**Hand-over after the customer visit: line-following narwhal coding toy**

The customer is a toy brand that sells only through its own web shop. It wants a small narwhal that drives itself along a printed line and makes animal sounds. Children from four lay a route from card tiles and watch it run, with no screen, app or remote. Volume is 100,000 a year. It will sell at $20, which leaves about $5.50 for the toy ex works.

**Track (already printed)**
- Black line 5.5 mm wide, in a white band of 20 mm
- Tiles 80 mm square; curves of 40 mm radius; joints may step by 0.5 mm
- Used on floors and tables, also in window light

**Toy**
- At most 85 x 75 x 55 mm (length, width, height), to suit the mailing box
- At most 55 g with cells
- 30 to 60 mm/s
- The child can set off a sound by hand, without tipping the toy off its track

**Power**
- 3 V from ordinary throwaway cells, 1.5 hours of running per set
- Posted with cells fitted, and must still play after a year in the warehouse
- Cells put in the wrong way round must do no harm; "dead on arrival" is their commonest return
- The cell compartment opens only with a tool, and its fastener stays with the cover

**Strength (toy safety tests and their own returns)**
- Horn: 90 N straight pull, 67 N sideways near the tip, 0.45 N m twist, 30 N press
- Cell cover: 67 N outward
- Back: 110 N, as when a hand leans on it
- A drop of 0.9 m on a hard floor

Hair and carpet fluff must stay out of the drive. A child will push the toy along by hand, and that must not break it. Processes and suppliers are ours to choose.

The designer's answer:

**What the track and the child ask for**

At about 46 g (an estimate; I began from 40 g) the toy weighs 0.45 N. Driving it takes little. The hard loads come from hands: 110 N on the back and 67 N on the horn.

**Design decisions**

1. **Cells: four LR44 in a row across the belly.** Two AAA cells also give 3 V, but weigh about 23 g against 7.8 g, which would take the toy to 61 g. The four are wired as two pairs in parallel, with their plus poles on one middle contact. Each pair has its own diode, so a reversed pair does no harm.

2. **A real off switch.** The controller sleeps on up to 30 µA. Over a year that is 0.03 mA x 8,760 h = 263 mAh, more than the 240 mAh on board. So a slide switch breaks the plus lead.

3. **Two driven wheels and a rear skid.** A steered wheel would need an actuator of its own. With two motors, stopping one wheel turns the toy about it. At 26 mm track its middle then runs on a 13 mm radius, well inside the 40 mm curve. The rear skid is a 3.2 mm radius moulded in the belly, 32 mm behind the axle.

4. **Worm drive, 80 to 1.** A 15 mm tyre at 40 mm/s turns at 51 rpm, and the small coreless motor then runs at 4,100 rpm.
   - Three spur stages of 4.3 to 1 would need one more gear a side. A worm on 24 teeth, then 9 on 30 teeth, does it with three pieces.
   - Torque: 0.029 mN m x 80 x 0.35 efficiency = 0.8 mN m at each wheel.
   - Need: at a 0.5 mm step the rear skid, with 0.13 N on it and friction of 0.3, takes about 0.15 N of push, or 0.56 mN m a wheel.
   - The worm wheel has straight teeth, so it draws from a plain mould. The price asks for that; the cost is a small contact patch.

5. **A slipping ring in each wheel.** The worm can't be driven backward, so a child's push would load the teeth. An O-ring, squeezed 20 % between gear and hub, slips at about 10 mN m. Unless a heavy hand makes the hub rub on the gear's neck, that limits the tooth force to 10 / 4.5 = 2.2 N.

6. **Speed without encoders.** The motors run far below their free speed, where a fixed pulse width could stall them on half-used cells. The controller reads each motor's own voltage between pulses and holds it at 0.4 V. This costs three resistors instead of two encoders.

7. **Two detectors beside the line, one lamp between.** They stand 9 mm apart, 14.5 mm ahead of the axle. Their wells are 3.4 mm wide, so the inner edges lie 2.8 mm from the middle, just outside the line's 2.75 mm. A black shield separates them, and the controller subtracts the daylight that it reads between pulses.

8. **The horn is the button.** A button in the back would need another piece and another opening. The horn slides down 0.9 mm against a spring.
   - A rubber pad meets the switch after 0.2 mm and closes it after 0.33 mm and a little give in the pad, at about 1.9 N.
   - The horn stands ahead of the axle, so a press rocks the toy 2.5 degrees on to a chin skid. That skid hangs 0.7 mm above the floor, clear of a 0.5 mm joint, and lies ahead of the horn's tip. Two ribs in the nose pass the force down to it.

9. **A post inside the horn.** A stem alone would bend under a sideways pull. A stepped post rises from the well into the hollow horn and backs it once the plunger's play and flex are used up. Two keys on the post take a twist before the plunger's flat touches.

10. **A hand on the back goes to the axle and the skids.** Two ribs of the upper shell stand 0.05 mm above the ends of the 1.5 mm axle. If the tyres carried it alone, the axle would get 80 % of 110 N, or 44 N a side. Bending is then at most 44 x 3.75 / 0.33 = 500 MPa, which a hardened shaft stands. The tyres are soft, though: once they have sunk about 0.5 mm, the chin skid lands too, and takes up to 58 N.

11. **One low seam.** Both shells are ABS, for the drop: 1.5 mm above, 1.4 mm in the belly. They meet 6 mm above the floor in a half lap with four screws from below. Drive, boards and cells stay in the lower shell, and no wire runs to the upper one.

**Making it at 100,000 a year**

- Shells, eyes, gear housing and cover, speaker seat, light shield: moulded ABS.
- Door: moulded glass-filled nylon (PA6-GF30).
- Horn: moulded PVC, with two side splits for its coils.
- Worm, wheel gear, hub, plunger: moulded acetal. Compound gear: PA6, which runs on acetal at both meshes.
- Tyres: compression-moulded silicone.
- Contacts: stamped and nickel-plated, brass for plus and spring steel for the two minus leaves.
- Horn spring: coiled stainless wire.
- Boards: FR4, reflow soldered.
- Bought: cells, motors, pins, axle, O-rings, horn pad, speaker, switches, plugs and sockets, wires, screws, door nut and washer.

**Fourteen wires, five plugs**

Supply, sensor and motor leads use one plug series with three, four and two ways. The speaker also needs two, so it gets another series; otherwise it could be swapped with a motor. The two motor plugs match, but face opposite edges of the board.

**Assembly and service**

1. Build the wheels on the axle, and the gears and motors in their housing.
2. Push the contacts into the lower shell and fold their tabs. Add shield, sensor board and slide switch.
3. Lay the axle in its saddles, lower the gearbox over it on to two pegs, and screw it from below.
4. Screw down the main board with the speaker seat. Press in the speaker's plug before the speaker covers it, then fit the other plugs.
5. Fit eyes, spring, horn, plunger, screw and pad in the upper shell.
6. Drop in the door's nut, close the shells, load the cells, fit the door.

A parent opens only the door. Four screws open the toy for repair.

**Check against the brief**

- Size: met; about 75 x 68 x 49 mm, over flukes, flippers and horn, of 85 x 75 x 55 mm.
- Mass: met on the estimate of 46 g; 55 g is allowed.
- Speed: 40 mm/s by design; to be tested on half-used cells.
- Line, curves and joints: geometry met, also for the white band, as the detectors' wells reach 6.2 mm from the middle and the band 10 mm; running to be tested, also in window light.
- Sound by hand without tipping off: met; the chin skid catches it.
- 3 V: met. 1.5 hours: to be tested. At 40 mA it needs 60 of the rated 240 mAh, but button cells give much less than their rating at this current. Before release the maker's discharge curve must show 30 mAh a cell at 20 mA; if it doesn't, the toy needs larger cells or a smaller current.
- A year in store: met with the switch off, as alkaline cells lose only a few per cent a year by themselves. Its knob stands 0.6 mm out of the belly, so the packing must not push it.
- Reversed cells: met by the diodes.
- Tool-only cover with captive screw: met; the screw's 3.8 mm washer can't pass the door's 2.2 mm hole.
- Horn, 90 N pull: met on paper; 90 / (π x 1.7 x 2.8) = 6 MPa in the screw's thread, where rigid PVC shears at about 25 MPa.
- Horn, 67 N sideways: to be tested. The post's root sees 67 x 17.3 / 48 = 24 MPa, and the 2.5 mm floor under it, as a plate of 6.7 mm radius, about 1,160 / (6.7 x 2.5²) = 28 MPa. A 2 mm floor would see 1,160 / (6.7 x 2²) = 43 MPa, close to ABS's yield.
- Horn, 0.45 N m twist: to be tested; 450 / (2 x 4.3 x 1.6) = 33 MPa on the keys' flanks.
- Horn, 30 N press: met; the horn lands on the well's floor and the chin skid takes about 23 N, which puts 23 / (2 x 0.8 x 1.1) = 13 MPa on the nose ribs' feet, far below ABS's yield.
- Cover, 67 N: to be tested; its rails reach about 61 MPa in compression, which is about ABS's limit. If it breaks, a child can reach the button cells, so it is moulded in glass-filled nylon (PA6-GF30), which stands about 100 MPa; its pink will be harder to match.
- Back, 110 N: met on paper for axle and ribs only. The 1.5 mm crown, with three sound slots close to the load, has still to be worked out, and thickened if it falls short. Each axle rib bears up to 44 / (0.8 x 1.5) = 37 MPa, and the feet of the two nose ribs up to 58 / (2 x 0.8 x 1.1) = 33 MPa, both below ABS's yield. A single nose rib would bear 58 / (0.8 x 1.1) = 66 MPa, which is above it, and might be crushed.
- Drop: to be tested.
- Hair and fluff: to be tested. The pits under the gears are closed. Beside each wheel a gap of 0.9 mm would be left between the gear housing and the belly, and the housing's slot would be open below the gear's neck. A ridge on the belly closes the gap to 0.1 mm and rises into the slot, to 0.3 mm below the neck; the play round the gears' necks, up to 0.9 mm at their sides, remains for the test.
- Pushing by hand: under a light hand the tyres slide, under a firmer one the ring slips. Its torque is to be tested, also under a heavy hand, when the hub rubs on the gear's neck.
- Price: not costed; that must be done, against the $5.50 ex works, before moulds are ordered. Straight teeth, shared drive pieces, no encoders and one-piece skids serve it.

Other weak spots: the shut-offs of gear housing and cover, and the gates of horn, eye and shield, need proving in the first moulds. The board screws end 0.08 mm above the gearbox's joint face, so longer ones must not be used.

design.py (build123d, millimetres) builds the pieces and their assembly, and ends with product, the parts list, where each made piece names the folder of its shop programs. Its other words: bodies: what moves as one, the first standing still; joins: how the copies of a body hold; joints: a tree, each at 0 in the pose drawn; holds_by: the pair that keeps a setting, or hand, or load; flexible: thin and springy; stops: copies that meet at the end of a range; couples: gears, screws, belts and cables; followers: pushed along until they touch; rolls: how it runs on the floor; springs: their two ends; cables: drawn only; order: each copy with the way it comes from, and how far; show: about six seconds of the product at work; set: formed after fitting; along: threaded on before the wire is fixed; yearly: how many are made in a year; spec: the ratings, loads, sizes and flows of such a product; turn: leaves its place by turning; drives: what moves each axis. Part 1 of 2:

FILE: design.py
"""Line-following toy narwhal. X forward, Y to its left, Z up; the floor is z = 0."""

import functools
import math

from build123d import *


# ---------------------------------------------------------------- skin
SEAM_Z, BELLY_Z, WALL = 6, 2, 1.5
FLOOR_Z = 3.4  # top of the belly's wall
NOSE_X = 25
HEAD_PLAN = [(-37.2, 0), (-34.5, 6.8), (-28, 11.7), (-19, 17.2), (-10, 21.7), (0, 22.5), (10, 19.5), (18.2, 15), (23.1, 8.5), (NOSE_X, 0)]
HEAD_TOP = (-2.6, 0, 32.4)  # the crown: x, y, height above the seam
HEAD_FORM = ((3.9, 0.12), (1, 0.13), (3.5, 0.04))  # fullness and lean of the brow, the back and the cheeks
FLIPPER_PLAN = [(-7, 8), (5.7, 11), (5.4, 20.2), (-2.4, 28.9), (-10.5, 33.9), (-15, 32.6), (-19.5, 25.2), (-17, 15.4)]
FLIPPER_TOP = (-8, 15.7, 6.7)
FLIPPER_FORM = ((2.1, 0.08),) * 3
TAIL_ROWS = [(0, -32.5, 6, 7.4), (5, -34.9, 6.4, 7.7), (10, -38.9, 6.9, 8.1), (15, -40.8, 7.9, 8.7), (20, -42, 9.2, 9.3), (27.2, -41.7, 10.4, 9.9)]  # y, middle x, half chord, height
TAIL_FULLNESS, TAIL_SINK = 4.6, 0.8  # its widest line lies under the seam, for draft
NECK_BLEND, FLIPPER_BLEND = 4, 1.5
CHINE = [(-30, 4.4), (-20, 3.1), (2, 3.1), (18, 6.5)]  # x, and how far the belly's rounding reaches in
REVEAL, LAP_H, LAP_IN, LAP_PLAY, LIP_T = 0.2, 1, 1.1, 0.12, 0.85  # the half lap behind the seam
SLOT_X, SLOT_L, SLOT_W, SLOT_PITCH = 1.6, 4.6, 1.5, 3.9
SMILE = [(16.8, 9, 0), (16.9, 8.3, 0.2), (17.2, 7.4, 0.25), (17.8, 6.7, 0.25), (18.6, 6.15, 0.2), (19.5, 5.9, 0)]  # a crease from each cheek into the seam: x, z, depth
SMILE_R = 0.6
SKID_X, SKID_R = -28.2, 3.2

# ---------------------------------------------------------------- eyes
EYE_AT, EYE_TILT, EYE_RISE = (14.3, 16.8, 19.1), 36, 17  # it looks so far forward of square across, and that way rises so far
EYE_D, EYE_T, EYE_CURVE, EYE_SINK = 13, 1, 30, 0.45
EYE_STEM_D, EYE_STEM_L = 2.2, 2.6

# ---------------------------------------------------------------- horn
HORN_FOOT, HORN_LEAN, HORN_END = (10.2, 0, 30.5), 22, 95
HORN_COILS = [(0.7, 0.9, 1.9), (3.3, 2.8, 3.05), (3.55, 5.6, 3.15), (3.45, 8.8, 3.1), (2.75, 11.6, 2.8), (2.3, 14.5, 2.8), (1.7, 17.4, 2.65)]  # each half turn: radius, height, half thickness
HORN_BULB = (1.7, 0, 1, 5.5)  # the round foot under the first coil
HORN_CORE = [(1.5, 3.4), (4.5, 5), (8.5, 4.6), (11.6, 4.2), (14.3, 3.4), (16.2, 2.2), (17.1, 0.8)]  # height, radius: it floors the grooves between the coils
WELL_X, WELL_A, WELL_B = 11.9, 6.4, 7.1
HORN_X, WELL_Z, WELL_T, HORN_TRAVEL = 12.2, 29.2, 2.5, 0.9
HORN_Z, CUP_Z = WELL_Z + HORN_TRAVEL, WELL_Z - WELL_T
PLINTH_D, PLINTH_Z, POST_D, SPRING_Z, COLLAR_D, GUIDE_L = 8.4, 31, 7.7, 34.2, 6.2, 10.5  # the stepped post that guides the plunger and backs the horn from inside
KEY_TURN, KEY_REACH, KEY_W, KEY_PLAY = 45, 4.6, 1.4, 0.15  # two keys on the post take a twist of the horn, where its first coil is thickest
PLUNGER_D, PLUNGER_FLAT, PLUNGER_TOP, PLUNGER_PLAY, LAND_D, LAND_Z, FLANGE_D, FLANGE_T = 4.4, 1.7, 39.6, 0.1, 5.2, 29.8, 7.2, 1.1
HORN_SCREW_L, HORN_SCREW_Z = 16, 28.05
PAD_D, PAD_H, PAD_TOP, PAD_GRIP = 4, 1.5, 26.6, 0.3  # this rubber pad gives once the switch has closed
SPRING_D, SPRING_WIRE, SPRING_L, SPRING_FREE, SPRING_COILS = 7.3, 0.4, 4, 7, 2.5  # with the 1 N switch, the horn clicks at 2 N

# ---------------------------------------------------------------- drive
MODULE, PRESSURE, BACKLASH, SHIFT = 0.3, 20, 0.03, 0.35
GEAR_N, PINION_N, WHEEL_N, WORM_D = 30, 9, 24, 3.6
PINION_DEPTH, GEAR_DEPTH = (0.95, 1.4), (1.2, 1.25)  # addendum and dedendum in modules: with all play taken up, the contact ratio is still 1.2
WHEEL_BACKLASH = 0.07  # room for the worm's lead angle between straight teeth
AXLE_X, AXLE_Z, AXLE_D, AXLE_L = 4, 7.5, 1.5, 35
TRACK, TYRE_D, TYRE_W, RIM_D, RIM_FLANGE_D, RIM_FLANGE_T = 26, 15, 3, 11, 12.2, 0.8
HUB_Y, HUB_D, NECK_D, GEAR_Y, GEAR_W = 3.85, 3.3, 5.3, 6.2, 1.8
RING_BORE, RING_CORD, RING_Y, RING_ROOM, SEAT_D, CLUTCH_D, TYRE_STRETCH = 3, 1.5, 13, 2, 3.1, 5.5, 0.4  # the ring is squeezed 20 %
GEAR_PIT_R, PIT_T, RIB_Y, RIB_T = 5, 0.9, 16, 0.8  # the pits clear the floor by 1.6
PIN_LEAN, PIN_D, PIN_L, PIN_Y = 22, 1, 8, 1.3
BORE_PLAY, SEAT_PLAY = 0.08, 0.02  # gears on their shafts; shafts in their seats
CENTRES = MODULE * (GEAR_N + PINION_N) / 2
PIN_X, PIN_Z = AXLE_X - CENTRES * math.sin(math.radians(PIN_LEAN)), AXLE_Z + CENTRES * math.cos(math.radians(PIN_LEAN))
MOTOR_D, MOTOR_L, SHAFT_D, SHAFT_L = 6, 12, 0.8, 5.5
MOTOR_X, MOTOR_Y, MOTOR_Z = 5.4, 5, PIN_Z + (MODULE * WHEEL_N + WORM_D) / 2
WORM_L, WORM_BORE, KNURL_D, KNURL_L, WHEEL_W, RUN = 4.2, 0.78, 0.87, 3.4, 1.8, 0.12
LEAD = math.pi * MODULE
CASE_X0, CASE_X1, CASE_Y, CASE_Z, CASE_T = -3.6, 10.3, 10.55, 4.3, 1.1
THRUST_Y, SPINE_Y = 8.2, 2
CASE_SCREWS, CASE_PEGS, PEG_D = (-1, 8), (-4.7, 13.5), 1.4
CASE_DOWELS, LUG_T = [(-1.1, 4.1), (7.9, -4.1)], 1.6  # two pegs of the belly locate the gearbox
COVER_T, COVER_X, COVER_SEAT, WING_Y = 1.1, 15.2, 20.7, 15

# ---------------------------------------------------------------- screws
SCREW_D, PILOT_D, CLEAR_D, HEAD_ROOM, BOSS_D = 1.7, 1.35, 1.9, 3.6, 3.6
SCREW_L, COVER_SCREW_L, BOARD_SCREW_L, PILOT_L = 6, 8, 5, 6.3
SHELL_SCREWS = [(x, side * y) for x, y in ((15.3, 11.5), (-41.5, 17)) for side in (1, -1)]
SHELL_SEAT, SHELL_BOSS_Z, CUP_D = 4, 5, 5.6

# ---------------------------------------------------------------- cells and door
CELL_D, CELL_H = 11.6, 5.4  # LR44, IEC 60086
CELL_X, CELL_Z, BAY_D, BAY_T = -12.2, 9.95, 12, 1.05
CONTACT_T, CONTACT_FOOT, FOOT_R, PLUS_W, MINUS_W, SLIT = 0.3, 6.4, 1, 13, 6.8, 0.6
LEAF_T, LEAF_W, LEAF_R, LEAF_Z, LEAF_L, LEAF_LEAN, LEAF_NOSE, LEAF_TIP = 0.2, 2.6, 0.8, 5.3, 6, 8, 35, 1.2  # the minus contact's leaf, which is also the cell's ramp
LEAF_FREE = 12  # degrees: 2 N on the tallest cells, 0.7 N on the shortest
TAB_W, TAB_Z, TAB_R, TAB_AT, TAB_HOLE, FOLD_Z, FOLD_R, FOLD = 2.4, 20, 0.6, 18.9, 1, 16.6, 0.8, 60
STACK_Y = CONTACT_T / 2 + 2 * CELL_H
TROUGH_Y, BAY_Y = STACK_Y + 0.5, STACK_Y + 2 * (LEAF_R + LEAF_T) + LEAF_L * math.sin(math.radians(LEAF_LEAN))
SCOOP_Y, SCOOP_W, SCOOP_R, SCOOP_REACH, SCOOP_RISE = 6, 8, 2.5, (10.4, 7.4), 3.8  # a nail scoop behind each pair: its reach at the mouth and at the top
MARK_L, MARK_W, MARK_DEPTH = 3, 0.7, 0.25  # polarity signs in the trough's roof
DOOR_T, DOOR_Y0, DOOR_PLAY, DOOR_FRAME, FRAME_FILL = 2, -17.4, 0.15, 1.1, 8.8
DOOR_PLAN = [(6.9, 12.3), (4.5, 14.7), (-4.5, 14.7), (-11.3, 9.4)]  # its left half, from the cells' axis
RAIL_X, RAIL_W, RAIL_H = 5.2, 1.2, 1.9
DOOR_SCREW_Y, DOOR_EAR_D, DOOR_SEAT, DOOR_EAR_Z = 19, 7, 3.6, 4.7
NUT_AF, NUT_H, NUT_Z, KEEPER_D, KEEPER_T = 4, 1.6, 6.3, 3.8, 0.4  # ISO 4032 M2
TONGUE_X, TONGUE_W, TONGUE_L, TONGUE_T = -10.6, 9, 2.2, 1.3

# ---------------------------------------------------------------- electrics
BOARD_T, BOARD_Z, BOARD_X0, BOARD_X1, BOARD_W, BOARD_NOSE, BOARD_TAIL = 0.8, 22.6, -18, 15, 22, 3, 4
BOARD_TOP = BOARD_Z + BOARD_T
SOCKET_Y = 7.7
SOCKETS = {"cells": (-9.1, -1, 3), "sensor": (-1.5, -1, 4), "right motor": (6, -1, 2), "left motor": (6, 1, 2)}  # x, side, ways; JST SH, 1 mm pitch
SOCKET_BACK, SOCKET_MOUTH, SOCKET_H, PLUG_END, PLUG_GRIP = -1.7, 2.55, 2.9, 4.55, 0.04
ACH_X, ACH_PITCH, ACH_W, ACH_L, ACH_H, ACH_MOUTH = -1, 1.2, 4.2, 4.3, 1.4, 2.3  # the speaker's socket is a JST ACH, so that its lead and a motor's can't be swapped
ACH_PLUG_W, ACH_PLUG_L, ACH_FLOOR, ACH_EAR = 3, 3.6, 0.25, 1
TACT_L, TACT_W, TACT_H, TACT_BODY, TACT_BUTTON_D, TACT_TRAVEL = 3.9, 2.9, 1.5, 1, 2, 0.13  # Alps SKRKAHE020; its height is over the button
SENSOR_X, SENSOR_PITCH, SENSOR_Z = 18.5, 4.5, 4.6
SENSOR_X0, SENSOR_X1, SENSOR_W, SENSOR_PADS_X, SENSOR_PAD_PITCH = 12, 20.6, 15, 13.2, 1.5
STAKE_X, STAKE_Y, STAKE_D, STAKE_HEAD_D, STAKE_HEAD_H = 14.3, 5.3, 1.3, 2.4, 0.6
SHIELD_L, SHIELD_W, SHIELD_Z, LIGHT_WELL = 4.2, 14.4, 2.7, (2.2, 3.4)
CHIN_X, CHIN_Z, CHIN_L, CHIN_W = 20.1, 0.7, 1.6, 6  # a skid on the shield, ahead of the horn's tip and clear of a tile joint's step
SPEAKER_D, SPEAKER_X, SPEAKER_Z, SPEAKER_RIM, SPEAKER_H, MAGNET_D, DISH_T = 20, -6.8, 29.6, 1.4, 3, 10, 1
BOARD_SCREWS = (SPEAKER_X, 3.5)
SWITCH_X, SWITCH_Y, SWITCH_L, SWITCH_W, SWITCH_H, SWITCH_TRAVEL, KNOB = -9, -23, 8.6, 3.6, 3.5, 2, 1.5
SWITCH_PIN_PITCH, SWITCH_PIN_L, MOTOR_TAB_UP, MOTOR_TAB_Y = 2.5, 1.8, 1.1, 0.6
WIRE_D = 0.6

SIDES = (1, -1)
UP = (Align.CENTER, Align.CENTER, Align.MIN)


def level(z):
    return Plane.XY.offset(z)


def across(y, x=0, z=0):
    """A plane at y whose own x and y are the product's x and z; it extrudes toward -Y."""
    return Plane(origin=(x, y, z), x_dir=(1, 0, 0), z_dir=(0, -1, 0))


# ================================================================ lofted forms
def ring(points, spacing):
    """A closed spline through points, paced like the outline `spacing`."""
    run = [0]
    for a, b in zip(spacing, spacing[1:] + spacing[:1]):
        run.append(run[-1] + math.dist(a, b))
    return Wire([Edge.make_spline(points, periodic=True, parameters=[r / run[-1] for r in run])])


def inset(points, by):
    """An anticlockwise outline moved inward; by is a length, or a function of x."""
    moved = []
    for a, p, b in zip(points[-1:] + points, points, points[1:] + points[:1]):
        u, v = Vector(p) - Vector(a), Vector(b) - Vector(p)
        way, far = (u / u.length**2 + v / v.length**2).normalized(), by(p[0]) if callable(by) else by
        moved.append((p[0] - far * way.Y, p[1] + far * way.X))
    return moved


def dome(plan, top, form, wall, oval_top=False):
    """Level sections of the plan, shrinking to its top; with oval_top they also round off to an oval."""
    points, (cx, cy, height) = inset(plan, 1.05 * wall), top
    x0, x1, half = min(x for x, _ in points), max(x for x, _ in points), max(y for _, y in points)
    rows, sections = [((x - x0) / (x1 - x0), y) for x, y in points], []
    for step in range(-1, 12):
        h = math.sin(math.radians(7.5 * step))
        front, back, width = (math.sqrt(1 - math.copysign(abs(h) ** full, h)) * (1 - lean * h) for full, lean in form)
        a, b = cx + (x0 - cx) * back, cx + (x1 - cx) * front
        share = h * h * (3 - 2 * h) * (oval_top and h > 0)
        rounded = [(u, y + share * (math.copysign(2 * half * math.sqrt(u - u * u), y) - y)) for u, y in rows]
        sections.append(ring([(a + (b - a) * u, cy + (y - cy) * width, SEAM_Z + (height - wall) * h) for u, y in rounded], plan))
    return Solid.make_loft([*sections, Vertex(cx, cy, SEAM_Z + height - wall)])


def tail(wall):
    """Both flukes: oval sections from tip to tip."""
    rows, (span, tip_x, _, _) = [(-y, *rest) for y, *rest in TAIL_ROWS[:0:-1]] + TAIL_ROWS, TAIL_ROWS[-1]
    sizes = Edge.make_spline([row[1:] for row in rows], parameters=[row[0] + span for row in rows]).geom_adaptor()
    z, turns, sections = SEAM_Z - TAIL_SINK, [k * math.pi / 6 for k in range(12)], []
    for step in range(-11, 12):
        s = math.sin(math.radians(7.5 * step))
        y, fade = s * (span - wall), math.sqrt(1 - abs(s) ** TAIL_FULLNESS)
        x, chord, height = sizes.Value(y + span).Coord()
        oval = [(x + fade * (chord - 1.15 * wall) * math.sin(t), y, z - fade * (height - wall) * math.cos(t)) for t in turns]
        sections.append(Wire([Edge.make_spline(oval, periodic=True, parameters=list(range(13)))]))
    return Solid.make_loft([Vertex(tip_x, wall - span, z), *sections, Vertex(tip_x, span - wall, z)])


@functools.cache
def back_form(wall):
    """Head, flippers and tail as one solid, `wall` under the skin; it starts just below the seam."""
    flipper = dome(FLIPPER_PLAN, FLIPPER_TOP, FLIPPER_FORM, wall)
    head = dome([(x, -y) for x, y in HEAD_PLAN] + HEAD_PLAN[-2:0:-1], HEAD_TOP, HEAD_FORM, wall, oval_top=True)
    return head.fuse(flipper, flipper.mirror(Plane.XZ), tail(wall)).split(level(SEAM_Z - REVEAL))


@functools.cache
def skin():
    creases = lambda solid: [e for e in solid.edges() if SEAM_Z + 1 < e.bounding_box().max.Z < SEAM_Z + 12]
    form = back_form(0)
    form = form.fillet(NECK_BLEND, [e for e in creases(form) if (e @ 0.5).X < HEAD_PLAN[2][0]])
    form = form.fillet(FLIPPER_BLEND, [e for e in creases(form) if abs((e @ 0.5).Y) > FLIPPER_TOP[1]])
    return form.split(level(SEAM_Z))


@functools.cache
def seam_points():
    """The seam, anticlockwise from the notch of the tail."""
    rim = skin().faces().sort_by(Axis.Z)[0].outer_wire()
    fine = [(p.X, p.Y) for p in rim.positions([k / 1500 for k in range(1500)])]
    notch = min(range(len(fine)), key=lambda k: abs(fine[k][1]) + (fine[k][0] > 0) * 99)
    fine = fine[notch:] + fine[:notch]
    fine = fine if fine[10][1] < 0 else fine[:1] + fine[:0:-1]
    right = fine[15:750:15]
    return [(fine[0][0], 0), *right, (fine[750][0], 0), *[(x, -y) for x, y in right[::-1]]]


def tail_end():
    """The hindmost point of the left fluke's seam."""
    return min(point for point in seam_points() if point[1] > 0)


def seam_ring(z, by):
    return ring([(x, y, z) for x, y in inset(seam_points(), by)], seam_points())


def seam_band(z0, z1, by0, by1):
    return Solid.make_loft([seam_ring(z0, by0), seam_ring(z1, by1)], ruled=True)


def chine(x):
    reach = CHINE[0][1]
    for (x0, a), (x1, b) in zip(CHINE, CHINE[1:]):
        t = min(max((x - x0) / (x1 - x0), 0), 1)
        reach += (b - a) * t * t * (3 - 2 * t)
    return reach


def belly_form(top, bottom, wall):
    """The seam's outline, `wall` inside it, rounded under to a flat."""
    start, end, sections = math.radians(4), math.radians(80), []
    for step in range(7):
        t = start + (end - start) * step / 6
        down, inward = (math.sin(t) - math.sin(start)) / (math.sin(end) - math.sin(start)), (math.cos(start) - math.cos(t)) / (math.cos(start) - math.cos(end))
        sections.append(seam_ring(top + (bottom - top) * down, lambda x: wall + (chine(x) - 0.85 * wall) * inward))
    return Solid.make_loft(sections)


def eye_plane(side):
    """On the skin: z straight out across the body, which is how the eye goes in; x the way that it is tilted."""
    return Plane(origin=(EYE_AT[0], side * EYE_AT[1], EYE_AT[2]), x_dir=Vector(1, 0, 0).rotate(Axis.Y, -EYE_RISE), z_dir=(0, side, 0))


EYE_GAZE = Vector(0, 0, 1).rotate(Axis.Y, EYE_TILT)


def eye_ball(depth):
    """The sphere that the eye's faces follow, `depth` outside the skin."""
    return Solid.make_sphere(EYE_CURVE + depth, Plane(origin=-EYE_CURVE * EYE_GAZE, x_dir=-EYE_GAZE, z_dir=(0, 1, 0)))


def eye_outline(play):
    """Round on the skin, and so an oval along the way in."""
    with BuildSketch(level(-7)) as sketch:
        Ellipse(EYE_D / 2 * EYE_GAZE.Z + play, EYE_D / 2 + play)
    return sketch.sketch.translate((-0.1, 0, 0))


@functools.cache
def eye_seat(reach=7):
    with BuildPart() as part:
        extrude(eye_outline(0.1), amount=7 + reach, dir=(0, 0, 1))
        add(eye_ball(-EYE_SINK), mode=Mode.SUBTRACT)
        with Locations((0, 0, -EYE_STEM_L - 0.5)):
            Cylinder(EYE_STEM_D / 2 + 0.1, 4, align=UP)
    return part.part


@functools.cache
def smile(side):
    """The round groove at one corner of the mouth; it fades out at both ends."""
    face = skin().faces().sort_by_distance((SMILE[0][0], side * EYE_AT[1], SMILE[0][1]))[0]
    centres = []
    for x, z, depth in SMILE:
        point, normal = face.find_intersection_points(Axis((x, side * 40, max(z, SEAM_Z + 0.05)), (0, -side, 0)))[0]
        centres.append(Vector(x, point.Y, z) + normal * (SMILE_R - (depth or -0.05)))
    path = Edge.make_spline(centres)
    return Solid.sweep(Wire.make_circle(SMILE_R, Plane(origin=path @ 0, z_dir=path % 0)), path)


def keyed_round(play):
    """The plunger's section: round, with a flat on the left."""
    with BuildSketch() as sketch:
        Circle(PLUNGER_D / 2 + play)
        split(bisect_by=Plane.XZ.offset(-PLUNGER_FLAT - play))
    return sketch.sketch


def key_bar(play):
    """A bar across the post, whose ends stand out as its keys; with play, their grooves in the horn."""
    with BuildSketch() as sketch:
        with Locations((HORN_X, 0)):
            Rectangle(2 * (KEY_REACH + play), KEY_W + 2 * play, rotation=KEY_TURN)
        if play:
            fillet(sketch.vertices(), play)
    return sketch.sketch


# ================================================================ shells
def make_upper_shell():
    with BuildPart() as room:
        add(back_form(WALL))
        # screw bosses, the front pair tied to the wall
        with BuildSketch(level(SEAM_Z - 1)):
            with Locations(SHELL_SCREWS):
                Circle(BOSS_D / 2)
            for x, y in SHELL_SCREWS[:2]:
                with Locations(Location((x, y), math.copysign(45, y))):
                    Rectangle(5, 1, align=(Align.MIN, Align.CENTER))
        extrude(amount=26, taper=-0.5, mode=Mode.SUBTRACT)
        # cup round the horn's well
        with Locations(level(CUP_Z)):
            add(oval_cone(WELL_A + 0.95, WELL_B + 0.95, 13), mode=Mode.SUBTRACT)
        # ring that closes over the speaker's rim, open toward the slots
        with BuildPart(mode=Mode.SUBTRACT):
            with Locations((SPEAKER_X, 0, SPEAKER_Z - SPEAKER_RIM)):
                Cone(SPEAKER_D / 2 + 1.15, SPEAKER_D / 2 + 1.3, 11, align=UP)
                Cone(SPEAKER_D / 2 + 0.55, SPEAKER_D / 2 + 0.25, 0.4, align=UP, mode=Mode.SUBTRACT)
                Cylinder(SPEAKER_D / 2 + 0.25, SPEAKER_RIM + 0.15, align=UP, mode=Mode.SUBTRACT)
                Cone(SPEAKER_D / 2 - 0.2, SPEAKER_D / 2 - 0.35, 11, align=UP, mode=Mode.SUBTRACT)
            with BuildSketch(level(SPEAKER_Z - 2)):
                with Locations((SPEAKER_X + SPEAKER_D / 2, 0)):
                    Rectangle(10, 2 * SLOT_PITCH + SLOT_W + 1.6)
            extrude(amount=12, taper=1, mode=Mode.SUBTRACT)
        # two posts that hold the slide switch down
        with Locations([(SWITCH_X + end * (SWITCH_L / 2 - 0.55), SWITCH_Y, FLOOR_Z + SWITCH_H) for end in SIDES]):
            Cone(0.65, 0.8, 7, align=UP, mode=Mode.SUBTRACT)
        # two ribs that bear on the axle's ends when a hand leans on the back
        with BuildSketch(level(AXLE_Z + AXLE_D / 2 + 0.05)):
            with Locations([(AXLE_X, side * (RIB_Y + 4)) for side in SIDES]):
                Rectangle(RIB_T, 8)
        extrude(amount=24, taper=-0.5, mode=Mode.SUBTRACT)
        # two ribs in the nose, which pass a press on the horn or the back down to the chin skid
        with BuildSketch(level(SEAM_Z - 1)):
            with Locations([(CHIN_X - 0.6, side * 2) for side in SIDES]):
                Rectangle(6, RIB_T, align=(Align.MIN, Align.CENTER))
        extrude(amount=24, taper=-0.5, mode=Mode.SUBTRACT)
        # two ribs that keep the door's nut in its pocket
        with BuildSketch(level(NUT_Z + NUT_H + 0.3)):
            with Locations([(CELL_X + end * 1.7, DOOR_SCREW_Y + 0.5) for end in SIDES]):
                Rectangle(RIB_T, NUT_AF)
        extrude(amount=12, taper=-0.5, mode=Mode.SUBTRACT)
    with BuildPart() as part:
        add(skin())
        add(room.part, mode=Mode.SUBTRACT)
        add(seam_band(SEAM_Z - 1, SEAM_Z + LAP_H, LAP_IN - 0.04, LAP_IN + 0.04), mode=Mode.SUBTRACT)
        # the nose ribs' feet reach down to the sensor board
        with Locations([(CHIN_X - 0.6, side * 2, SENSOR_Z + BOARD_T + 0.05) for side in SIDES]):
            Box(2, RIB_T, 2, align=(Align.MIN, Align.CENTER, Align.MIN))
        # the bosses reach down into the lower shell's sockets
        with Locations([(x, y, SHELL_BOSS_Z) for x, y in SHELL_SCREWS]):
            Cone(BOSS_D / 2 - 0.05, BOSS_D / 2 - 0.02, SEAM_Z + LAP_H - SHELL_BOSS_Z, align=UP)
            Cone(PILOT_D / 2 + 0.2, PILOT_D / 2, 0.4, align=UP, mode=Mode.SUBTRACT)
        for x, y in SHELL_SCREWS:
            with Locations((x, y, SHELL_BOSS_Z)):
                Cone(PILOT_D / 2 + 0.03, PILOT_D / 2 - 0.06, 9 if x > 0 else 7, align=UP, mode=Mode.SUBTRACT)
        with Locations(level(WELL_Z)):
            add(oval_cone(WELL_A - 0.1, WELL_B - 0.1, 13), mode=Mode.SUBTRACT)
        # the post with its keys, and the plunger's guide through it
        with BuildSketch(Plane.XZ.shift_origin((HORN_X, 0, 0))):
            Polygon((0, WELL_Z), (PLINTH_D / 2, WELL_Z), (PLINTH_D / 2 - 0.03, PLINTH_Z - 0.2), (POST_D / 2, PLINTH_Z), (POST_D / 2 - 0.05, SPRING_Z),
                    (COLLAR_D / 2, SPRING_Z), (COLLAR_D / 2 - 0.05, CUP_Z + GUIDE_L), (0, CUP_Z + GUIDE_L), align=None)
        revolve(axis=Axis((HORN_X, 0, 0), (0, 0, 1)))
        with BuildPart() as keys:
            with BuildSketch(level(WELL_Z)):
                add(key_bar(0))
            extrude(amount=SPRING_Z - WELL_Z, taper=0.55)
            chamfer(keys.faces().sort_by(Axis.Z)[-1].edges(), 0.3)
        with BuildSketch(level(LAND_Z)):
            with Locations((HORN_X, 0)):
                add(keyed_round(PLUNGER_PLAY))
        extrude(amount=GUIDE_L, taper=0.55, mode=Mode.SUBTRACT)
        with Locations((HORN_X, 0, CUP_Z)):
            Cone(LAND_D / 2 + PLUNGER_PLAY, LAND_D / 2 + PLUNGER_PLAY - 0.03, LAND_Z + 0.2 - CUP_Z, align=UP, mode=Mode.SUBTRACT)
            Cone(LAND_D / 2 + 0.4, LAND_D / 2, 0.4, align=UP, mode=Mode.SUBTRACT)
        # sound slots
        with BuildSketch(level(SEAM_Z + HEAD_TOP[2] - 4)):
            with Locations((SLOT_X, 0)), GridLocations(0, SLOT_PITCH, 1, 3):
                SlotOverall(SLOT_L - 0.2, SLOT_W - 0.2)
        extrude(amount=5, taper=-2, mode=Mode.SUBTRACT)
        with Locations([eye_plane(side) for side in SIDES]):
            add(eye_seat(), mode=Mode.SUBTRACT)
        add([smile(side) for side in SIDES], mode=Mode.SUBTRACT)
    return part.part


def oval_cone(a, b, height):
    """An oval about the well's axis that widens upward by its draft."""
    more = height * math.tan(math.radians(1))
    return Solid.make_loft([Wire([Edge.make_ellipse(a + m, b + m, Plane(origin=(WELL_X, 0, z)))]) for z, m in ((0, 0), (height, more))], ruled=True)


def door_outline(play):
    with BuildSketch() as sketch:
        with Locations((CELL_X, 0)):
            Polygon(*DOOR_PLAN, *[(x, -y) for x, y in DOOR_PLAN[::-1]], align=None)
        if play:
            offset(amount=play, kind=Kind.INTERSECTION)
        with Locations((TONGUE_X, DOOR_Y0 - play)):
            Rectangle(TONGUE_W + 2 * play, -DOOR_Y0, align=(Align.CENTER, Align.MIN))
        add(door_ear(play))
    return sketch.sketch


def door_ear(play):
    with BuildSketch() as sketch:
        with Locations((CELL_X, DOOR_SCREW_Y)):
            Circle(DOOR_EAR_D / 2 + play)
            Rectangle(DOOR_EAR_D + 2 * play, DOOR_SCREW_Y - BAY_Y, align=(Align.CENTER, Align.MAX))
    return sketch.sketch


def bay_form(wall, z0):
    """The round-roofed trough for the cells, from z0 up, `wall` outside it: a slot for the leaf and a slit for its plate at each end, and a scoop behind each pair."""
    r, end, draft, ledge = BAY_D / 2 + wall, BAY_Y + wall, math.tan(math.radians(0.7)), BELLY_Z + DOOR_T
    ends = [(MINUS_W + 0.2 + 2 * wall, end, 2 * end)] if wall else [(LEAF_W + 1.4, end, 2 * end), *[(MINUS_W + 0.2, y, LEAF_T + 0.15) for y in (end, LEAF_T + 0.15 - end)]]
    with BuildPart() as part:
        for width, y, length in [(2 * r + 0.6, TROUGH_Y + wall, 2 * (TROUGH_Y + wall)), *ends]:
            with BuildSketch(level(CELL_Z + r + 0.2)):
                with Locations((CELL_X, y)):
                    Rectangle(width, length, align=(Align.CENTER, Align.MAX))
            extrude(amount=z0 - CELL_Z - r - 0.2, taper=-0.55)
        with BuildSketch(across(end + 1, CELL_X, CELL_Z)):
            Circle(r)
            Polygon((-r, 0), (-r - draft * (CELL_Z - z0), z0 - CELL_Z), (r + draft * (CELL_Z - z0), z0 - CELL_Z), (r, 0), align=None)
        extrude(amount=2 * end + 2, mode=Mode.INTERSECT)
        for side in SIDES:
            for z, reach, less in ((ledge, SCOOP_REACH[0], 0), (CELL_Z + SCOOP_RISE + wall, SCOOP_REACH[1], 0.4)):
                with BuildSketch(level(z)):
                    with Locations((CELL_X, side * SCOOP_Y)):
                        RectangleRounded(reach + wall, SCOOP_W + 2 * wall - less, SCOOP_R + wall, align=(Align.MAX, Align.CENTER))
            loft(ruled=True)
    return part.part


def polarity_marks():
    """A plus over each inner cell and a minus over each outer one, sunk in the trough's roof."""
    with BuildPart() as part:
        with BuildSketch(level(CELL_Z)):
            with Locations([(CELL_X, side * k * CELL_H) for side in SIDES for k in (0.5, 1.5)]):
                Rectangle(MARK_L, MARK_W)
            with Locations([(CELL_X, side * CELL_H / 2) for side in SIDES]):
                Rectangle(MARK_W, MARK_L)
        extrude(amount=BAY_D)
        with BuildSketch(across(0, CELL_X, CELL_Z)):
            Circle(BAY_D / 2 + MARK_DEPTH)
        extrude(amount=BAY_Y, both=True, mode=Mode.INTERSECT)
    return part.part


def gear_pits(wall, top):
    """The hollows that the two wheel gears dip into, up to `top`, `wall` outside them."""
    with BuildPart() as part:
        for side in SIDES:
            with BuildSketch(across(side * (GEAR_Y + GEAR_W / 2), AXLE_X, AXLE_Z)):
                Circle(GEAR_PIT_R + wall)
            extrude(amount=GEAR_W / 2 + 0.4 + wall, both=True)
        split(bisect_by=level(top), keep=Keep.BOTTOM)
    return part.part


def make_lower_shell(staked=True):
    rim, lip_top, ledge = SEAM_Z - REVEAL, SEAM_Z + LAP_H, BELLY_Z + DOOR_T
    with BuildPart() as room:
        add(belly_form(lip_top + 0.2, FLOOR_Z, LAP_IN + LAP_PLAY + LIP_T))
        with Locations([(x, y, BELLY_Z) for x, y in SHELL_SCREWS]):
            Cone(CUP_D / 2 + 0.06, CUP_D / 2, rim - BELLY_Z, align=UP, mode=Mode.SUBTRACT)
        with Locations([(x, 0, BELLY_Z) for x in CASE_SCREWS]):
            Cylinder(CUP_D / 2 - 0.1, CASE_Z - BELLY_Z, align=UP, mode=Mode.SUBTRACT)
        # the door's frame; behind the cells it runs out to the walls
        with BuildSketch(level(BELLY_Z)):
            add(door_outline(DOOR_PLAY + 1))
            with Locations((CELL_X + DOOR_PLAN[-1][0] - DOOR_PLAY - 1, 0)):
                Rectangle(FRAME_FILL, 2 * DOOR_SCREW_Y, align=(Align.MIN, Align.CENTER))
        extrude(amount=DOOR_T + DOOR_FRAME, mode=Mode.SUBTRACT)
        # pocket for the slide switch
        with BuildSketch(level(BELLY_Z)):
            with Locations((SWITCH_X, SWITCH_Y)):
                RectangleRounded(SWITCH_L + 2.3, SWITCH_W + 2.3, 1)
                Rectangle(SWITCH_L + 0.25, SWITCH_W + 0.25, mode=Mode.SUBTRACT)
        extrude(amount=rim - BELLY_Z, mode=Mode.SUBTRACT)
    with BuildPart() as part:
        add(belly_form(rim, BELLY_Z, 0))
        add(seam_band(rim, lip_top, LAP_IN + LAP_PLAY - 0.02, LAP_IN + LAP_PLAY + 0.04))
        add(room.part, mode=Mode.SUBTRACT)
        # skid, cored from inside
        with BuildPart():
            with Locations((SKID_X, 0, SKID_R)):
                Sphere(SKID_R)
            split(bisect_by=level(BELLY_Z + 0.5), keep=Keep.BOTTOM)
        with Locations((SKID_X, 0, SKID_R + 0.3)):
            Sphere(SKID_R - 1.3, mode=Mode.SUBTRACT)
        # cell bay, with a band behind the plus contact's grooves and a boss for the door's nut
        add(bay_form(BAY_T, ledge))
        with BuildSketch(level(ledge)):
            with Locations((CELL_X, 0)):
                Rectangle(PLUS_W + 2.2, SLIT + 2.2)
        extrude(amount=CELL_Z + 1.1 - ledge, taper=0.55)
        with BuildSketch(level(ledge)):
            add(door_ear(DOOR_PLAY + 0.95))
        extrude(amount=DOOR_EAR_Z + DOOR_FRAME - ledge)
        with BuildSketch(level(DOOR_EAR_Z)):
            with Locations((CELL_X, DOOR_SCREW_Y)):
                RegularPolygon(NUT_AF / 2 + 1.2, 6, major_radius=False)
        extrude(amount=NUT_Z + NUT_H + 0.1 - DOOR_EAR_Z, taper=1)
        with BuildSketch(level(NUT_Z)):
            with Locations((CELL_X, DOOR_SCREW_Y)):
                RegularPolygon(NUT_AF / 2 + 0.04, 6, major_radius=False)
        extrude(amount=NUT_H + 0.2, taper=-3, mode=Mode.SUBTRACT)
        add(bay_form(0, BELLY_Z), mode=Mode.SUBTRACT)
        add(polarity_marks(), mode=Mode.SUBTRACT)
        with BuildSketch(level(ledge)):
            add(door_outline(DOOR_PLAY))
        extrude(amount=-DOOR_T - 1, mode=Mode.SUBTRACT)
        with Locations((CELL_X, DOOR_SCREW_Y, BELLY_Z)):
            Cylinder(DOOR_EAR_D / 2 + DOOR_PLAY - 0.02, DOOR_EAR_Z - BELLY_Z, align=UP, mode=Mode.SUBTRACT)
            Cylinder(KEEPER_D / 2 + 0.2, DOOR_EAR_Z + KEEPER_T + 0.15 - BELLY_Z, align=UP, mode=Mode.SUBTRACT)
            Cylinder(1.15, NUT_Z, align=UP, mode=Mode.SUBTRACT)
        # notch and window for the door's tongue
        with Locations((TONGUE_X, -BAY_Y - BAY_T - 0.2, FLOOR_Z)):
            Box(TONGUE_W + 0.4, TONGUE_L - DOOR_Y0 - BAY_Y - BAY_T, 2, align=(Align.CENTER, Align.MAX, Align.MIN), mode=Mode.SUBTRACT)
        with Locations((TONGUE_X, DOOR_Y0 - DOOR_PLAY, BELLY_Z)):
            Box(TONGUE_W + 0.4, -DOOR_Y0 + DOOR_PLAY - BAY_Y - BAY_T - 0.2, 2, align=(Align.CENTER, Align.MIN, Align.MIN), mode=Mode.SUBTRACT)
        # slits for the contacts' tabs, and grooves for the plus contact's edges
        with Locations([(CELL_X, side * (BAY_Y - SLIT / 2 + 0.03), CELL_Z + BAY_D / 2 - 1) for side in (1, 0, -1)]):
            Box(TAB_W + 0.3, SLIT, 3, align=UP, mode=Mode.SUBTRACT)
        with BuildSketch(level(CELL_Z)):
            with Locations((CELL_X, 0)):
                Rectangle(PLUS_W + 0.2, SLIT - 0.05)
        extrude(amount=BELLY_Z - CELL_Z, taper=-0.55, mode=Mode.SUBTRACT)
        # closed pits for the gears, windows for the wheels and the light shield, saddles for the axle
        add(gear_pits(PIT_T, FLOOR_Z - 0.3))
        add(gear_pits(0, AXLE_Z), mode=Mode.SUBTRACT)
        wheel_out = (TRACK + TYRE_W) / 2 + RIM_FLANGE_T + 0.25
        with BuildSketch(level(BELLY_Z - 1)):
            with Locations([(AXLE_X, side * TRACK / 2) for side in SIDES]):
                RectangleRounded(TYRE_D - 0.8, 2 * wheel_out - TRACK, 0.6)
            with Locations((SENSOR_X, 0)):
                RectangleRounded(SHIELD_L + 0.3, SHIELD_W + 0.3, 1.1)
            with Locations((CHIN_X, 0)):
                RectangleRounded(2 * CHIN_L + 0.3, CHIN_W + 0.3, 1.1)
        extrude(amount=SENSOR_Z, mode=Mode.SUBTRACT)
        with BuildSketch(level(FLOOR_Z - 0.3)):
            with Locations([(AXLE_X, side * (wheel_out + 1.5)) for side in SIDES]):
                Rectangle(3.8, 3)
        extrude(amount=AXLE_Z + 0.6 - FLOOR_Z + 0.3, taper=0.6)
        with BuildSketch(across(AXLE_L / 2 + 0.15, AXLE_X, AXLE_Z + 1)):
            SlotCenterToCenter(2, AXLE_D + RUN, rotation=90)
            Polygon((0, -1.4), (1.6, 0), (-1.6, 0), align=None)
        extrude(amount=AXLE_L + 0.3, mode=Mode.SUBTRACT)
        # a ridge beside each wheel, which keeps hair from passing under the gear housing and the gear's neck
        for side in SIDES:
            with BuildSketch(across(side * (CASE_Y - 0.7))):
                with Locations(((CASE_X0 + CASE_X1) / 2, FLOOR_Z - 0.3)):
                    Rectangle(CASE_X1 - CASE_X0 - 0.6, CASE_Z - 0.1 - FLOOR_Z + 0.3, align=(Align.CENTER, Align.MIN))
                with Locations((AXLE_X, FLOOR_Z - 0.3)):
                    Rectangle(NECK_D + 0.7, AXLE_Z - 1.6 - FLOOR_Z + 0.3, align=(Align.CENTER, Align.MIN))
                with Locations((AXLE_X, AXLE_Z)):
                    Circle(NECK_D / 2 + 0.3, mode=Mode.SUBTRACT)
            extrude(amount=0.5, both=True)
        # a rib that shuts the axle in the gearbox's slot, and the pegs that locate the gearbox
        with Locations((AXLE_X, 0, FLOOR_Z - 0.3)):
            Box(AXLE_D - 0.3, 2 * HUB_Y - 1, AXLE_Z - (AXLE_D + SEAT_PLAY) / 2 - FLOOR_Z + 0.3, align=UP)
        with Locations([(x, y, FLOOR_Z - 0.3) for x, y in CASE_DOWELS]):
            Cylinder(PEG_D / 2 + 0.5, CASE_Z - FLOOR_Z + 0.3, align=UP)
            Cylinder(PEG_D / 2, CASE_Z + LUG_T - FLOOR_Z + 0.3, align=UP)
        with Locations([(x, y, CASE_Z + LUG_T) for x, y in CASE_DOWELS]):
            Cone(PEG_D / 2, PEG_D / 2 - 0.35, 0.6, align=UP)
        with Locations((SWITCH_X, SWITCH_Y, BELLY_Z - 1)):
            Box(SWITCH_TRAVEL + KNOB + 0.5, KNOB + 0.5, FLOOR_Z, align=UP, mode=Mode.SUBTRACT)
        # counterbored screw holes
        for places, seat in ((SHELL_SCREWS, SHELL_SEAT), ([(x, 0) for x in CASE_SCREWS], FLOOR_Z)):
            with Locations([(x, y, BELLY_Z - 1) for x, y in places]):
                Cone(HEAD_ROOM / 2 + 0.05, HEAD_ROOM / 2, seat - BELLY_Z + 1, align=UP, mode=Mode.SUBTRACT)
                Cylinder(CLEAR_D / 2, rim, align=UP, mode=Mode.SUBTRACT)
        with Locations([(x, y, SHELL_BOSS_Z) for x, y in SHELL_SCREWS]):
            Cone(BOSS_D / 2 + 0.06, BOSS_D / 2 + 0.15, 1, align=UP, mode=Mode.SUBTRACT)
        # studs for the sensor board, headed over with a hot tip
        stud = SENSOR_Z + BOARD_T - FLOOR_Z + 0.3
        with Locations([(STAKE_X, side * STAKE_Y, FLOOR_Z - 0.3) for side in SIDES]):
            tall = stud if staked else stud + STAKE_HEAD_H * (STAKE_HEAD_D / STAKE_D) ** 2
            Cone(STAKE_D / 2 + 0.03, STAKE_D / 2 + 0.03 - 0.012 * tall, tall, align=UP)
        if staked:
            with Locations([(STAKE_X, side * STAKE_Y, SENSOR_Z + BOARD_T) for side in SIDES]):
                Cylinder(STAKE_HEAD_D / 2, STAKE_HEAD_H, align=UP)
    return part.part


def make_door():
    """Two rails stiffen it and cradle the cells."""
    with BuildPart() as part:
        with BuildSketch(level(BELLY_Z)):
            add(door_outline(0))
        extrude(amount=DOOR_T)
        with BuildSketch(level(BELLY_Z + DOOR_T)):
            with Locations([(CELL_X + side * RAIL_X, 0) for side in SIDES]):
                RectangleRounded(RAIL_W, 2 * STACK_Y, 0.4)
        extrude(amount=RAIL_H, taper=2)
        with Locations((CELL_X, DOOR_SCREW_Y, BELLY_Z)):
            Cylinder(DOOR_EAR_D / 2 - 0.02, DOOR_EAR_Z - BELLY_Z, align=UP)
            Cylinder(2.2, DOOR_SEAT - BELLY_Z, align=UP, mode=Mode.SUBTRACT)
            Cylinder(1.1, DOOR_EAR_Z, align=UP, mode=Mode.SUBTRACT)
        with BuildSketch(Plane.YZ.offset(TONGUE_X)):
            under, over, tip = FLOOR_Z + 0.08, FLOOR_Z + 0.08 + TONGUE_T, DOOR_Y0 - TONGUE_L
            Polygon((DOOR_Y0, BELLY_Z), (DOOR_Y0 + 1.6, BELLY_Z), (DOOR_Y0 + 1.6, BELLY_Z + DOOR_T), (DOOR_Y0 + 0.6, over), (tip, over), (tip, under + 0.3), (tip + 0.4, under), (DOOR_Y0, under), align=None)
        extrude(amount=TONGUE_W / 2, both=True)
    return part.part


# ================================================================ face
def make_eye():
    with BuildPart() as part:
        extrude(eye_outline(0), amount=14, dir=(0, 0, 1))
        add(eye_ball(EYE_T - EYE_SINK), mode=Mode.INTERSECT)
        add(eye_ball(-EYE_SINK), mode=Mode.SUBTRACT)
        fillet(max(part.faces().filter_by(GeomType.SPHERE), key=lambda face: face.radius).edges(), 0.3)
        with BuildPart():  # its stem in the shell
            with Locations((0, 0, -EYE_STEM_L)):
                Cylinder(EYE_STEM_D / 2, 2 * EYE_STEM_L, align=UP)
            split(bisect_by=Plane(origin=(0, 0, 0), z_dir=EYE_GAZE), keep=Keep.BOTTOM)
            chamfer(edges().filter_by(GeomType.CIRCLE), 0.3)
    return part.part


def horn_plane():
    return Plane(Location(HORN_FOOT, (0, HORN_LEAN, 0)))


def horn_turns():
    """A round bead wound three times about the horn's axis, a half turn at a time, with a round tip."""
    halves = len(HORN_COILS) - 1
    sizes = Edge.make_spline(HORN_COILS, parameters=list(range(halves + 1))).geom_adaptor()

    def centre(s):
        radius, height, _ = sizes.Value(s).Coord()
        return Vector(radius, 0, height).rotate(Axis.Z, HORN_END + 180 * (s - halves))

    def section(s, tip=0):
        """Square to the path; its inner side is flattened where the path turns tightly."""
        a, p, b = centre(s - 0.01), centre(s), centre(s + 0.01)
        way, bend, thick = (b - a).normalized(), (a + b - 2 * p) / ((b - a).length / 2) ** 2, sizes.Value(s).Z()
        inward = bend - way * bend.dot(way)
        flat, size = max(thick - 0.8 / inward.length, 0), math.cos(math.radians(tip))
        plane = Plane(origin=p + way * thick * math.sin(math.radians(tip)), x_dir=inward, z_dir=way)
        round_ = [(math.cos(k * math.pi / 8), math.sin(k * math.pi / 8)) for k in range(16)]
        points = [plane.from_local_coords((size * (thick * u - flat * max(u, 0) ** 3), size * thick * v, 0)) for u, v in round_]
        return Vertex(*plane.origin) if tip == 90 else Wire([Edge.make_spline(points, periodic=True, parameters=list(range(17)))])

    runs = [[section(n + k / 14) for k in range(15)] for n in range(halves)]
    runs[-1] += [section(halves, tip) for tip in range(10, 91, 10)]
    return [Solid.make_loft(run) for run in runs]


def make_horn():
    with BuildPart() as core:
        with BuildSketch(Plane.XZ):
            with BuildLine():
                flank = Spline([(r, h) for h, r in HORN_CORE])
                Polyline(flank @ 1, (0, HORN_CORE[-1][0]), (0, HORN_CORE[0][0]), flank @ 0)
            make_face()
        revolve(axis=Axis.Z)
    with BuildPart() as part:
        with Locations(horn_plane()):
            with Locations(HORN_BULB[:3]):
                Sphere(HORN_BULB[3])
            add(core.part)
            for turn in horn_turns():
                add(turn)
        split(bisect_by=level(HORN_Z))
        # the hollow that slides over the post and its keys, the plunger's socket and the screw's pilot hole
        with BuildSketch(Plane.XZ.shift_origin((HORN_X, 0, 0))):
            step, roof = PLINTH_Z + HORN_TRAVEL, SPRING_Z + SPRING_L
            Polygon((0, HORN_Z), (PLINTH_D / 2 + 0.18, HORN_Z), (PLINTH_D / 2 + 0.15, step - 0.1), (POST_D / 2 + 0.15, step + 0.2), (POST_D / 2 + 0.09, roof), (0, roof), align=None)
        revolve(axis=Axis((HORN_X, 0, 0), (0, 0, 1)), mode=Mode.SUBTRACT)
        with BuildSketch(level(HORN_Z)):
            add(key_bar(KEY_PLAY))
        extrude(amount=SPRING_Z + HORN_TRAVEL + KEY_PLAY - HORN_Z, taper=0.55, mode=Mode.SUBTRACT)
        with BuildSketch(level(roof)):
            with Locations((HORN_X, 0)):
                add(keyed_round(-0.02))
        extrude(amount=PLUNGER_TOP - roof, taper=1, mode=Mode.SUBTRACT)
        with Locations((HORN_X, 0, PLUNGER_TOP)):
            Cone(PILOT_D / 2 + 0.03, PILOT_D / 2 - 0.04, HORN_SCREW_Z + HORN_SCREW_L + 0.6 - PLUNGER_TOP, align=UP, mode=Mode.SUBTRACT)
            Cone(PILOT_D / 2 + 0.2, PILOT_D / 2, 0.3, align=UP, mode=Mode.SUBTRACT)
    return part.part


def make_plunger():
    """A screw runs up through it into the horn, and the pad plugs its counterbore."""
    with BuildPart() as part:
        with Locations((0, 0, CUP_Z - FLANGE_T)):
            Cylinder(FLANGE_D / 2, FLANGE_T, align=UP)
        with Locations((0, 0, CUP_Z)):
            Cone(LAND_D / 2, LAND_D / 2 - 0.03, LAND_Z - CUP_Z, align=UP)
        with BuildSketch(level(LAND_Z)):
            add(keyed_round(0))
        extrude(amount=PLUNGER_TOP - LAND_Z, taper=0.55)
        chamfer(part.faces().sort_by(Axis.Z)[-1].edges(), 0.3)
        with Locations((0, 0, HORN_SCREW_Z)):
            Cone(CLEAR_D / 2 - 0.03, CLEAR_D / 2 + 0.07, PLUNGER_TOP - HORN_SCREW_Z, align=UP, mode=Mode.SUBTRACT)
        with Locations((0, 0, CUP_Z - FLANGE_T)):
            Cylinder(HEAD_ROOM / 2 - 0.1, HORN_SCREW_Z - CUP_Z + FLANGE_T, align=UP, mode=Mode.SUBTRACT)
            Cylinder((PAD_D - PAD_GRIP) / 2, PAD_TOP - CUP_Z + FLANGE_T, align=UP, mode=Mode.SUBTRACT)
            Cone(PAD_D / 2 + 0.15, (PAD_D - PAD_GRIP) / 2, 0.3, align=UP, mode=Mode.SUBTRACT)
    return part.part


def make_spring(d, wire, length):
    with BuildPart() as part:
        Cylinder(d / 2, length, align=UP)
        Cylinder(d / 2 - wire, length, align=UP, mode=Mode.SUBTRACT)
    return part.part


# ================================================================ drive
def teeth(count, shift=0.0, addendum=1.0, dedendum=1.25, backlash=BACKLASH):
    """An involute gear's outline, with a tooth on +X."""
    angle, pitch = math.radians(PRESSURE), MODULE * count / 2
    base, tip, root = pitch * math.cos(angle), pitch + MODULE * (addendum + shift), pitch - MODULE * (dedendum - shift)
    involute = lambda a: math.tan(a) - a
    half = lambda r: (MODULE * (math.pi / 2 + 2 * shift * math.tan(angle)) - backlash) / (2 * pitch) + involute(angle) - involute(math.acos(min(base / r, 1)))
    radii = [max(base, root) + (tip - max(base, root)) * (k / 4) ** 1.5 for k in range(5)]
    with BuildSketch() as sketch:
        with BuildLine():
            for n in range(count):
                at = lambda r, way, tooth=n: (r * math.cos(2 * math.pi * tooth / count + way * half(r)), r * math.sin(2 * math.pi * tooth / count + way * half(r)))
                for way in SIDES:
                    Spline([at(r, way) for r in radii])
                    if root < base:
                        Line(at(root, way), at(base, way))
                Line(at(tip, -1), at(tip, 1))
                Line(at(root, 1), at(root, -1, n + 1))
        make_face()
    return sketch.sketch

def make_worm():
    """One start, right hand; z = 0 lies over the wheel."""
    outer, root, slope = WORM_D / 2 + MODULE, WORM_D / 2 - 1.25 * MODULE, math.tan(math.radians(PRESSURE))
    spread = lambda r: 360 * (LEAD / 4 - BACKLASH / 2 - (r - WORM_D / 2) * slope) / LEAD
    at = lambda r, degrees: (r * math.cos(math.radians(degrees)), r * math.sin(math.radians(degrees)))
    with BuildSketch() as section:
        with BuildLine():
            CenterArc((0, 0), outer, -spread(outer), 2 * spread(outer))
            CenterArc((0, 0), root, spread(root), 360 - 2 * spread(root))
            for way in SIDES:
                Spline([at(r, way * spread(r)) for r in [root + (outer - root) * k / 8 for k in range(9)]])
        make_face()
    turn = Solid.extrude_linear_with_rotation(section.face(), (0, 0, 0), (0, 0, LEAD), 360)
    with BuildPart() as part:
        with Locations([(0, 0, k * LEAD) for k in range(-3, 3)]):
            add(turn)
        Box(2 * WORM_D, 2 * WORM_D, WORM_L, mode=Mode.INTERSECT)
        Cylinder(WORM_BORE / 2, WORM_L, mode=Mode.SUBTRACT)  # pressed on the motor's knurled shaft
        with Locations((0, 0, WORM_L / 2 - 0.3)):
            Cone(WORM_BORE / 2, SHAFT_D / 2 + 0.2, 0.3, align=UP, mode=Mode.SUBTRACT)
    return part.part


def make_compound_gear():
    """Worm wheel and pinion, both with straight teeth, which draw from one core; z runs outward from the robot's middle."""
    start, end, bore = SPINE_Y + RUN, THRUST_Y - RUN, (PIN_D + BORE_PLAY) / 2
    with BuildPart() as part:
        with BuildSketch(level(MOTOR_Y - WHEEL_W / 2)):
            add(teeth(WHEEL_N, backlash=WHEEL_BACKLASH), rotation=180 / WHEEL_N)
        extrude(amount=WHEEL_W)
        with BuildSketch(level(MOTOR_Y + WHEEL_W / 2)):
            add(teeth(PINION_N, SHIFT, *PINION_DEPTH))
        extrude(amount=end - 0.12 - MOTOR_Y - WHEEL_W / 2)
        with Locations((0, 0, start)):
            Cone(1.3, 1.35, MOTOR_Y - start, align=UP)
            Cylinder(1, end - start, align=UP)
            Cylinder(bore, end - start, align=UP, mode=Mode.SUBTRACT)
            Cone(PIN_D / 2 + 0.3, bore, 0.3, align=UP, mode=Mode.SUBTRACT)
    return part.part


def make_wheel_gear():
    """Gear, neck and the seat of the clutch ring; z runs outward from the robot's middle."""
    bore, hub, neck, seat = (AXLE_D + BORE_PLAY) / 2, HUB_D / 2, NECK_D / 2, SEAT_D / 2
    face, step, end = GEAR_Y + GEAR_W - 0.05, RING_Y - RING_ROOM / 2, RING_Y + RING_ROOM / 2
    with BuildPart() as part:
        with BuildSketch(level(GEAR_Y)):
            add(teeth(GEAR_N, -SHIFT, *GEAR_DEPTH))
        extrude(amount=face - GEAR_Y)
        with BuildSketch(Plane.XZ):
            Polygon((0, HUB_Y), (hub - 0.05, HUB_Y), (hub, GEAR_Y), (hub, face), (neck + 0.05, face), (neck, step), (seat, step), (seat, end - 0.2), (seat - 0.2, end), (0, end), align=None)
        revolve(axis=Axis.Z)
        with Locations((0, 0, HUB_Y)):
            Cylinder(bore, end - HUB_Y, align=UP, mode=Mode.SUBTRACT)
            Cone(bore + 0.3, bore, 0.3, align=UP, mode=Mode.SUBTRACT)
    return part.part


def make_hub():
    """The tyre's groove outside, the clutch ring's bore inside; z runs outward from the robot's middle."""
    bore, clutch, rim, flange = (AXLE_D + RUN) / 2, CLUTCH_D / 2, RIM_D / 2, RIM_FLANGE_D / 2
    a, b, floor = (TRACK - TYRE_W) / 2, (TRACK + TYRE_W) / 2, RING_Y + RING_ROOM / 2
    start, end = a - RIM_FLANGE_T, b + RIM_FLANGE_T
    with BuildPart() as part:
        with BuildSketch(Plane.XZ):
            Polygon((clutch + 0.3, start), (flange, start), (flange, a - 0.03), (rim, a), (rim, b), (flange, b + 0.03), (flange, end),
                    (bore, end), (bore, floor + 0.3), (bore + 0.3, floor), (clutch, floor), (clutch, start + 0.5), align=None)
        revolve(axis=Axis.Z)
    return part.part


def make_tyre():
    with BuildPart() as part:
        Cylinder(TYRE_D / 2, TYRE_W)
        fillet(part.edges().filter_by(GeomType.CIRCLE), 0.6)
        Cylinder((RIM_D - TYRE_STRETCH) / 2, TYRE_W, mode=Mode.SUBTRACT)  # its bore as moulded, its tread as stretched on the hub
    return part.part


def barrels(radius, x0, x1, keep):
    """Half cylinders about both motor axes."""
    with BuildPart() as part:
        with BuildSketch(Plane.YZ.offset(x0)):
            with Locations([(side * MOTOR_Y, MOTOR_Z) for side in SIDES]):
                Circle(radius)
        extrude(amount=x1 - x0)
        split(bisect_by=level(MOTOR_Z), keep=keep)
    return part.part


def case_room(z0):
    """The gear room from z0 up to the split."""
    with BuildPart() as part:
        with BuildSketch(level(MOTOR_Z)):
            with Locations(((CASE_X0 + CASE_X1) / 2, 0)):
                RectangleRounded(CASE_X1 - CASE_X0 - 2 * CASE_T, 2 * (CASE_Y - CASE_T), 0.6)
        extrude(amount=z0 - MOTOR_Z, taper=0.55)
    return part.part


def make_housing():
    ledge, motor_end, middle = PIN_Z + PIN_D / 2, MOTOR_X + MOTOR_L + 0.15, (CASE_X0 + CASE_X1) / 2
    with BuildPart() as part:
        with BuildSketch(level(MOTOR_Z)):
            with Locations((middle, 0)):
                RectangleRounded(CASE_X1 - CASE_X0, 2 * CASE_Y, 1.5)
        extrude(amount=CASE_Z - MOTOR_Z, taper=0.55)
        # motor cradles and the lugs for the cover's pegs
        add(barrels(MOTOR_D / 2 + CASE_T, CASE_X1 - 0.5, motor_end + CASE_T, Keep.BOTTOM))
        with BuildSketch(level(MOTOR_Z)):
            with Locations(((CASE_PEGS[0] + CASE_PEGS[1]) / 2, 0)):
                SlotCenterToCenter(CASE_PEGS[1] - CASE_PEGS[0], BOSS_D)
        extrude(amount=-1.6)
        add(case_room(CASE_Z - 1), mode=Mode.SUBTRACT)
        # screw tubes, and the blocks that carry the pins and the axle
        with Locations([(x, 0, CASE_Z) for x in CASE_SCREWS]):
            Cone(BOSS_D / 2 + 0.12, BOSS_D / 2 - 0.02, MOTOR_Z - CASE_Z, align=UP)
        with BuildSketch(level(ledge)):
            with Locations((PIN_X - 0.3, 0)):
                Rectangle(3.4, 2 * SPINE_Y - 0.04)
            with Locations([(AXLE_X, side * (THRUST_Y + 0.85)) for side in SIDES]):
                Rectangle(NECK_D + 3.2, 1.6)
        extrude(amount=CASE_Z - ledge, taper=-0.55)
        with BuildSketch(level(CASE_Z)):
            with Locations((AXLE_X, 0)):
                Rectangle(4, 2 * HUB_Y - 0.1)
            with Locations((AXLE_X + 2.5, 0)):
                Rectangle(2, 2.4)
        extrude(amount=AXLE_Z + 2 - CASE_Z, taper=0.6)
        # lugs for the belly's pegs
        with BuildSketch(level(CASE_Z)):
            for x, y in CASE_DOWELS:
                with Locations((x, (y + math.copysign(LUG_T, y)) / 2)):
                    Rectangle(2 * LUG_T, abs(y) + LUG_T)
        extrude(amount=LUG_T)
        with Locations([(x, y, CASE_Z) for x, y in CASE_DOWELS]):
            Cylinder((PEG_D + BORE_PLAY) / 2, LUG_T, align=UP, mode=Mode.SUBTRACT)
            Cone(PEG_D / 2 + 0.3, PEG_D / 2, 0.3, align=UP, mode=Mode.SUBTRACT)
        add(barrels(MOTOR_D / 2 + 0.03, CASE_X1 - 2, motor_end, Keep.BOTTOM), mode=Mode.SUBTRACT)
        # open slots: the pins drop in from above, and the housing comes down over the axle and the gears' necks
        for side in SIDES:
            with BuildSketch(across(side * (PIN_Y + PIN_L / 2), PIN_X, PIN_Z + 0.5)):
                SlotCenterToCenter(1, PIN_D + SEAT_PLAY, rotation=90)
            extrude(amount=PIN_L / 2 + 0.1, both=True, mode=Mode.SUBTRACT)
        for width, reach in ((AXLE_D + SEAT_PLAY, HUB_Y), (NECK_D + 0.8, CASE_Y)):
            for y0, y1 in ([(reach, -reach)] if reach == HUB_Y else [(reach, reach - 3), (3 - reach, -reach)]):
                with BuildSketch(across(y0, AXLE_X, AXLE_Z)):
                    Circle(width / 2)
                    Polygon((-width / 2, 0), (-width / 2 - 0.2, CASE_Z - AXLE_Z), (width / 2 + 0.2, CASE_Z - AXLE_Z), (width / 2, 0), align=None)
                extrude(amount=y0 - y1, mode=Mode.SUBTRACT)
        for x in CASE_SCREWS:
            for z, way in ((CASE_Z, 1), (MOTOR_Z, -1)):
                with Locations(Plane(origin=(x, 0, z), z_dir=(0, 0, way))):
                    Cone(PILOT_D / 2 + 0.03, PILOT_D / 2 - 0.04, PILOT_L, align=UP, mode=Mode.SUBTRACT)
                    Cone(PILOT_D / 2 + 0.2, PILOT_D / 2, 0.3, align=UP, mode=Mode.SUBTRACT)
        with Locations([(x, 0, MOTOR_Z) for x in CASE_PEGS]):
            Cylinder(PEG_D / 2 + 0.06, 3.4, mode=Mode.SUBTRACT)
    return part.part
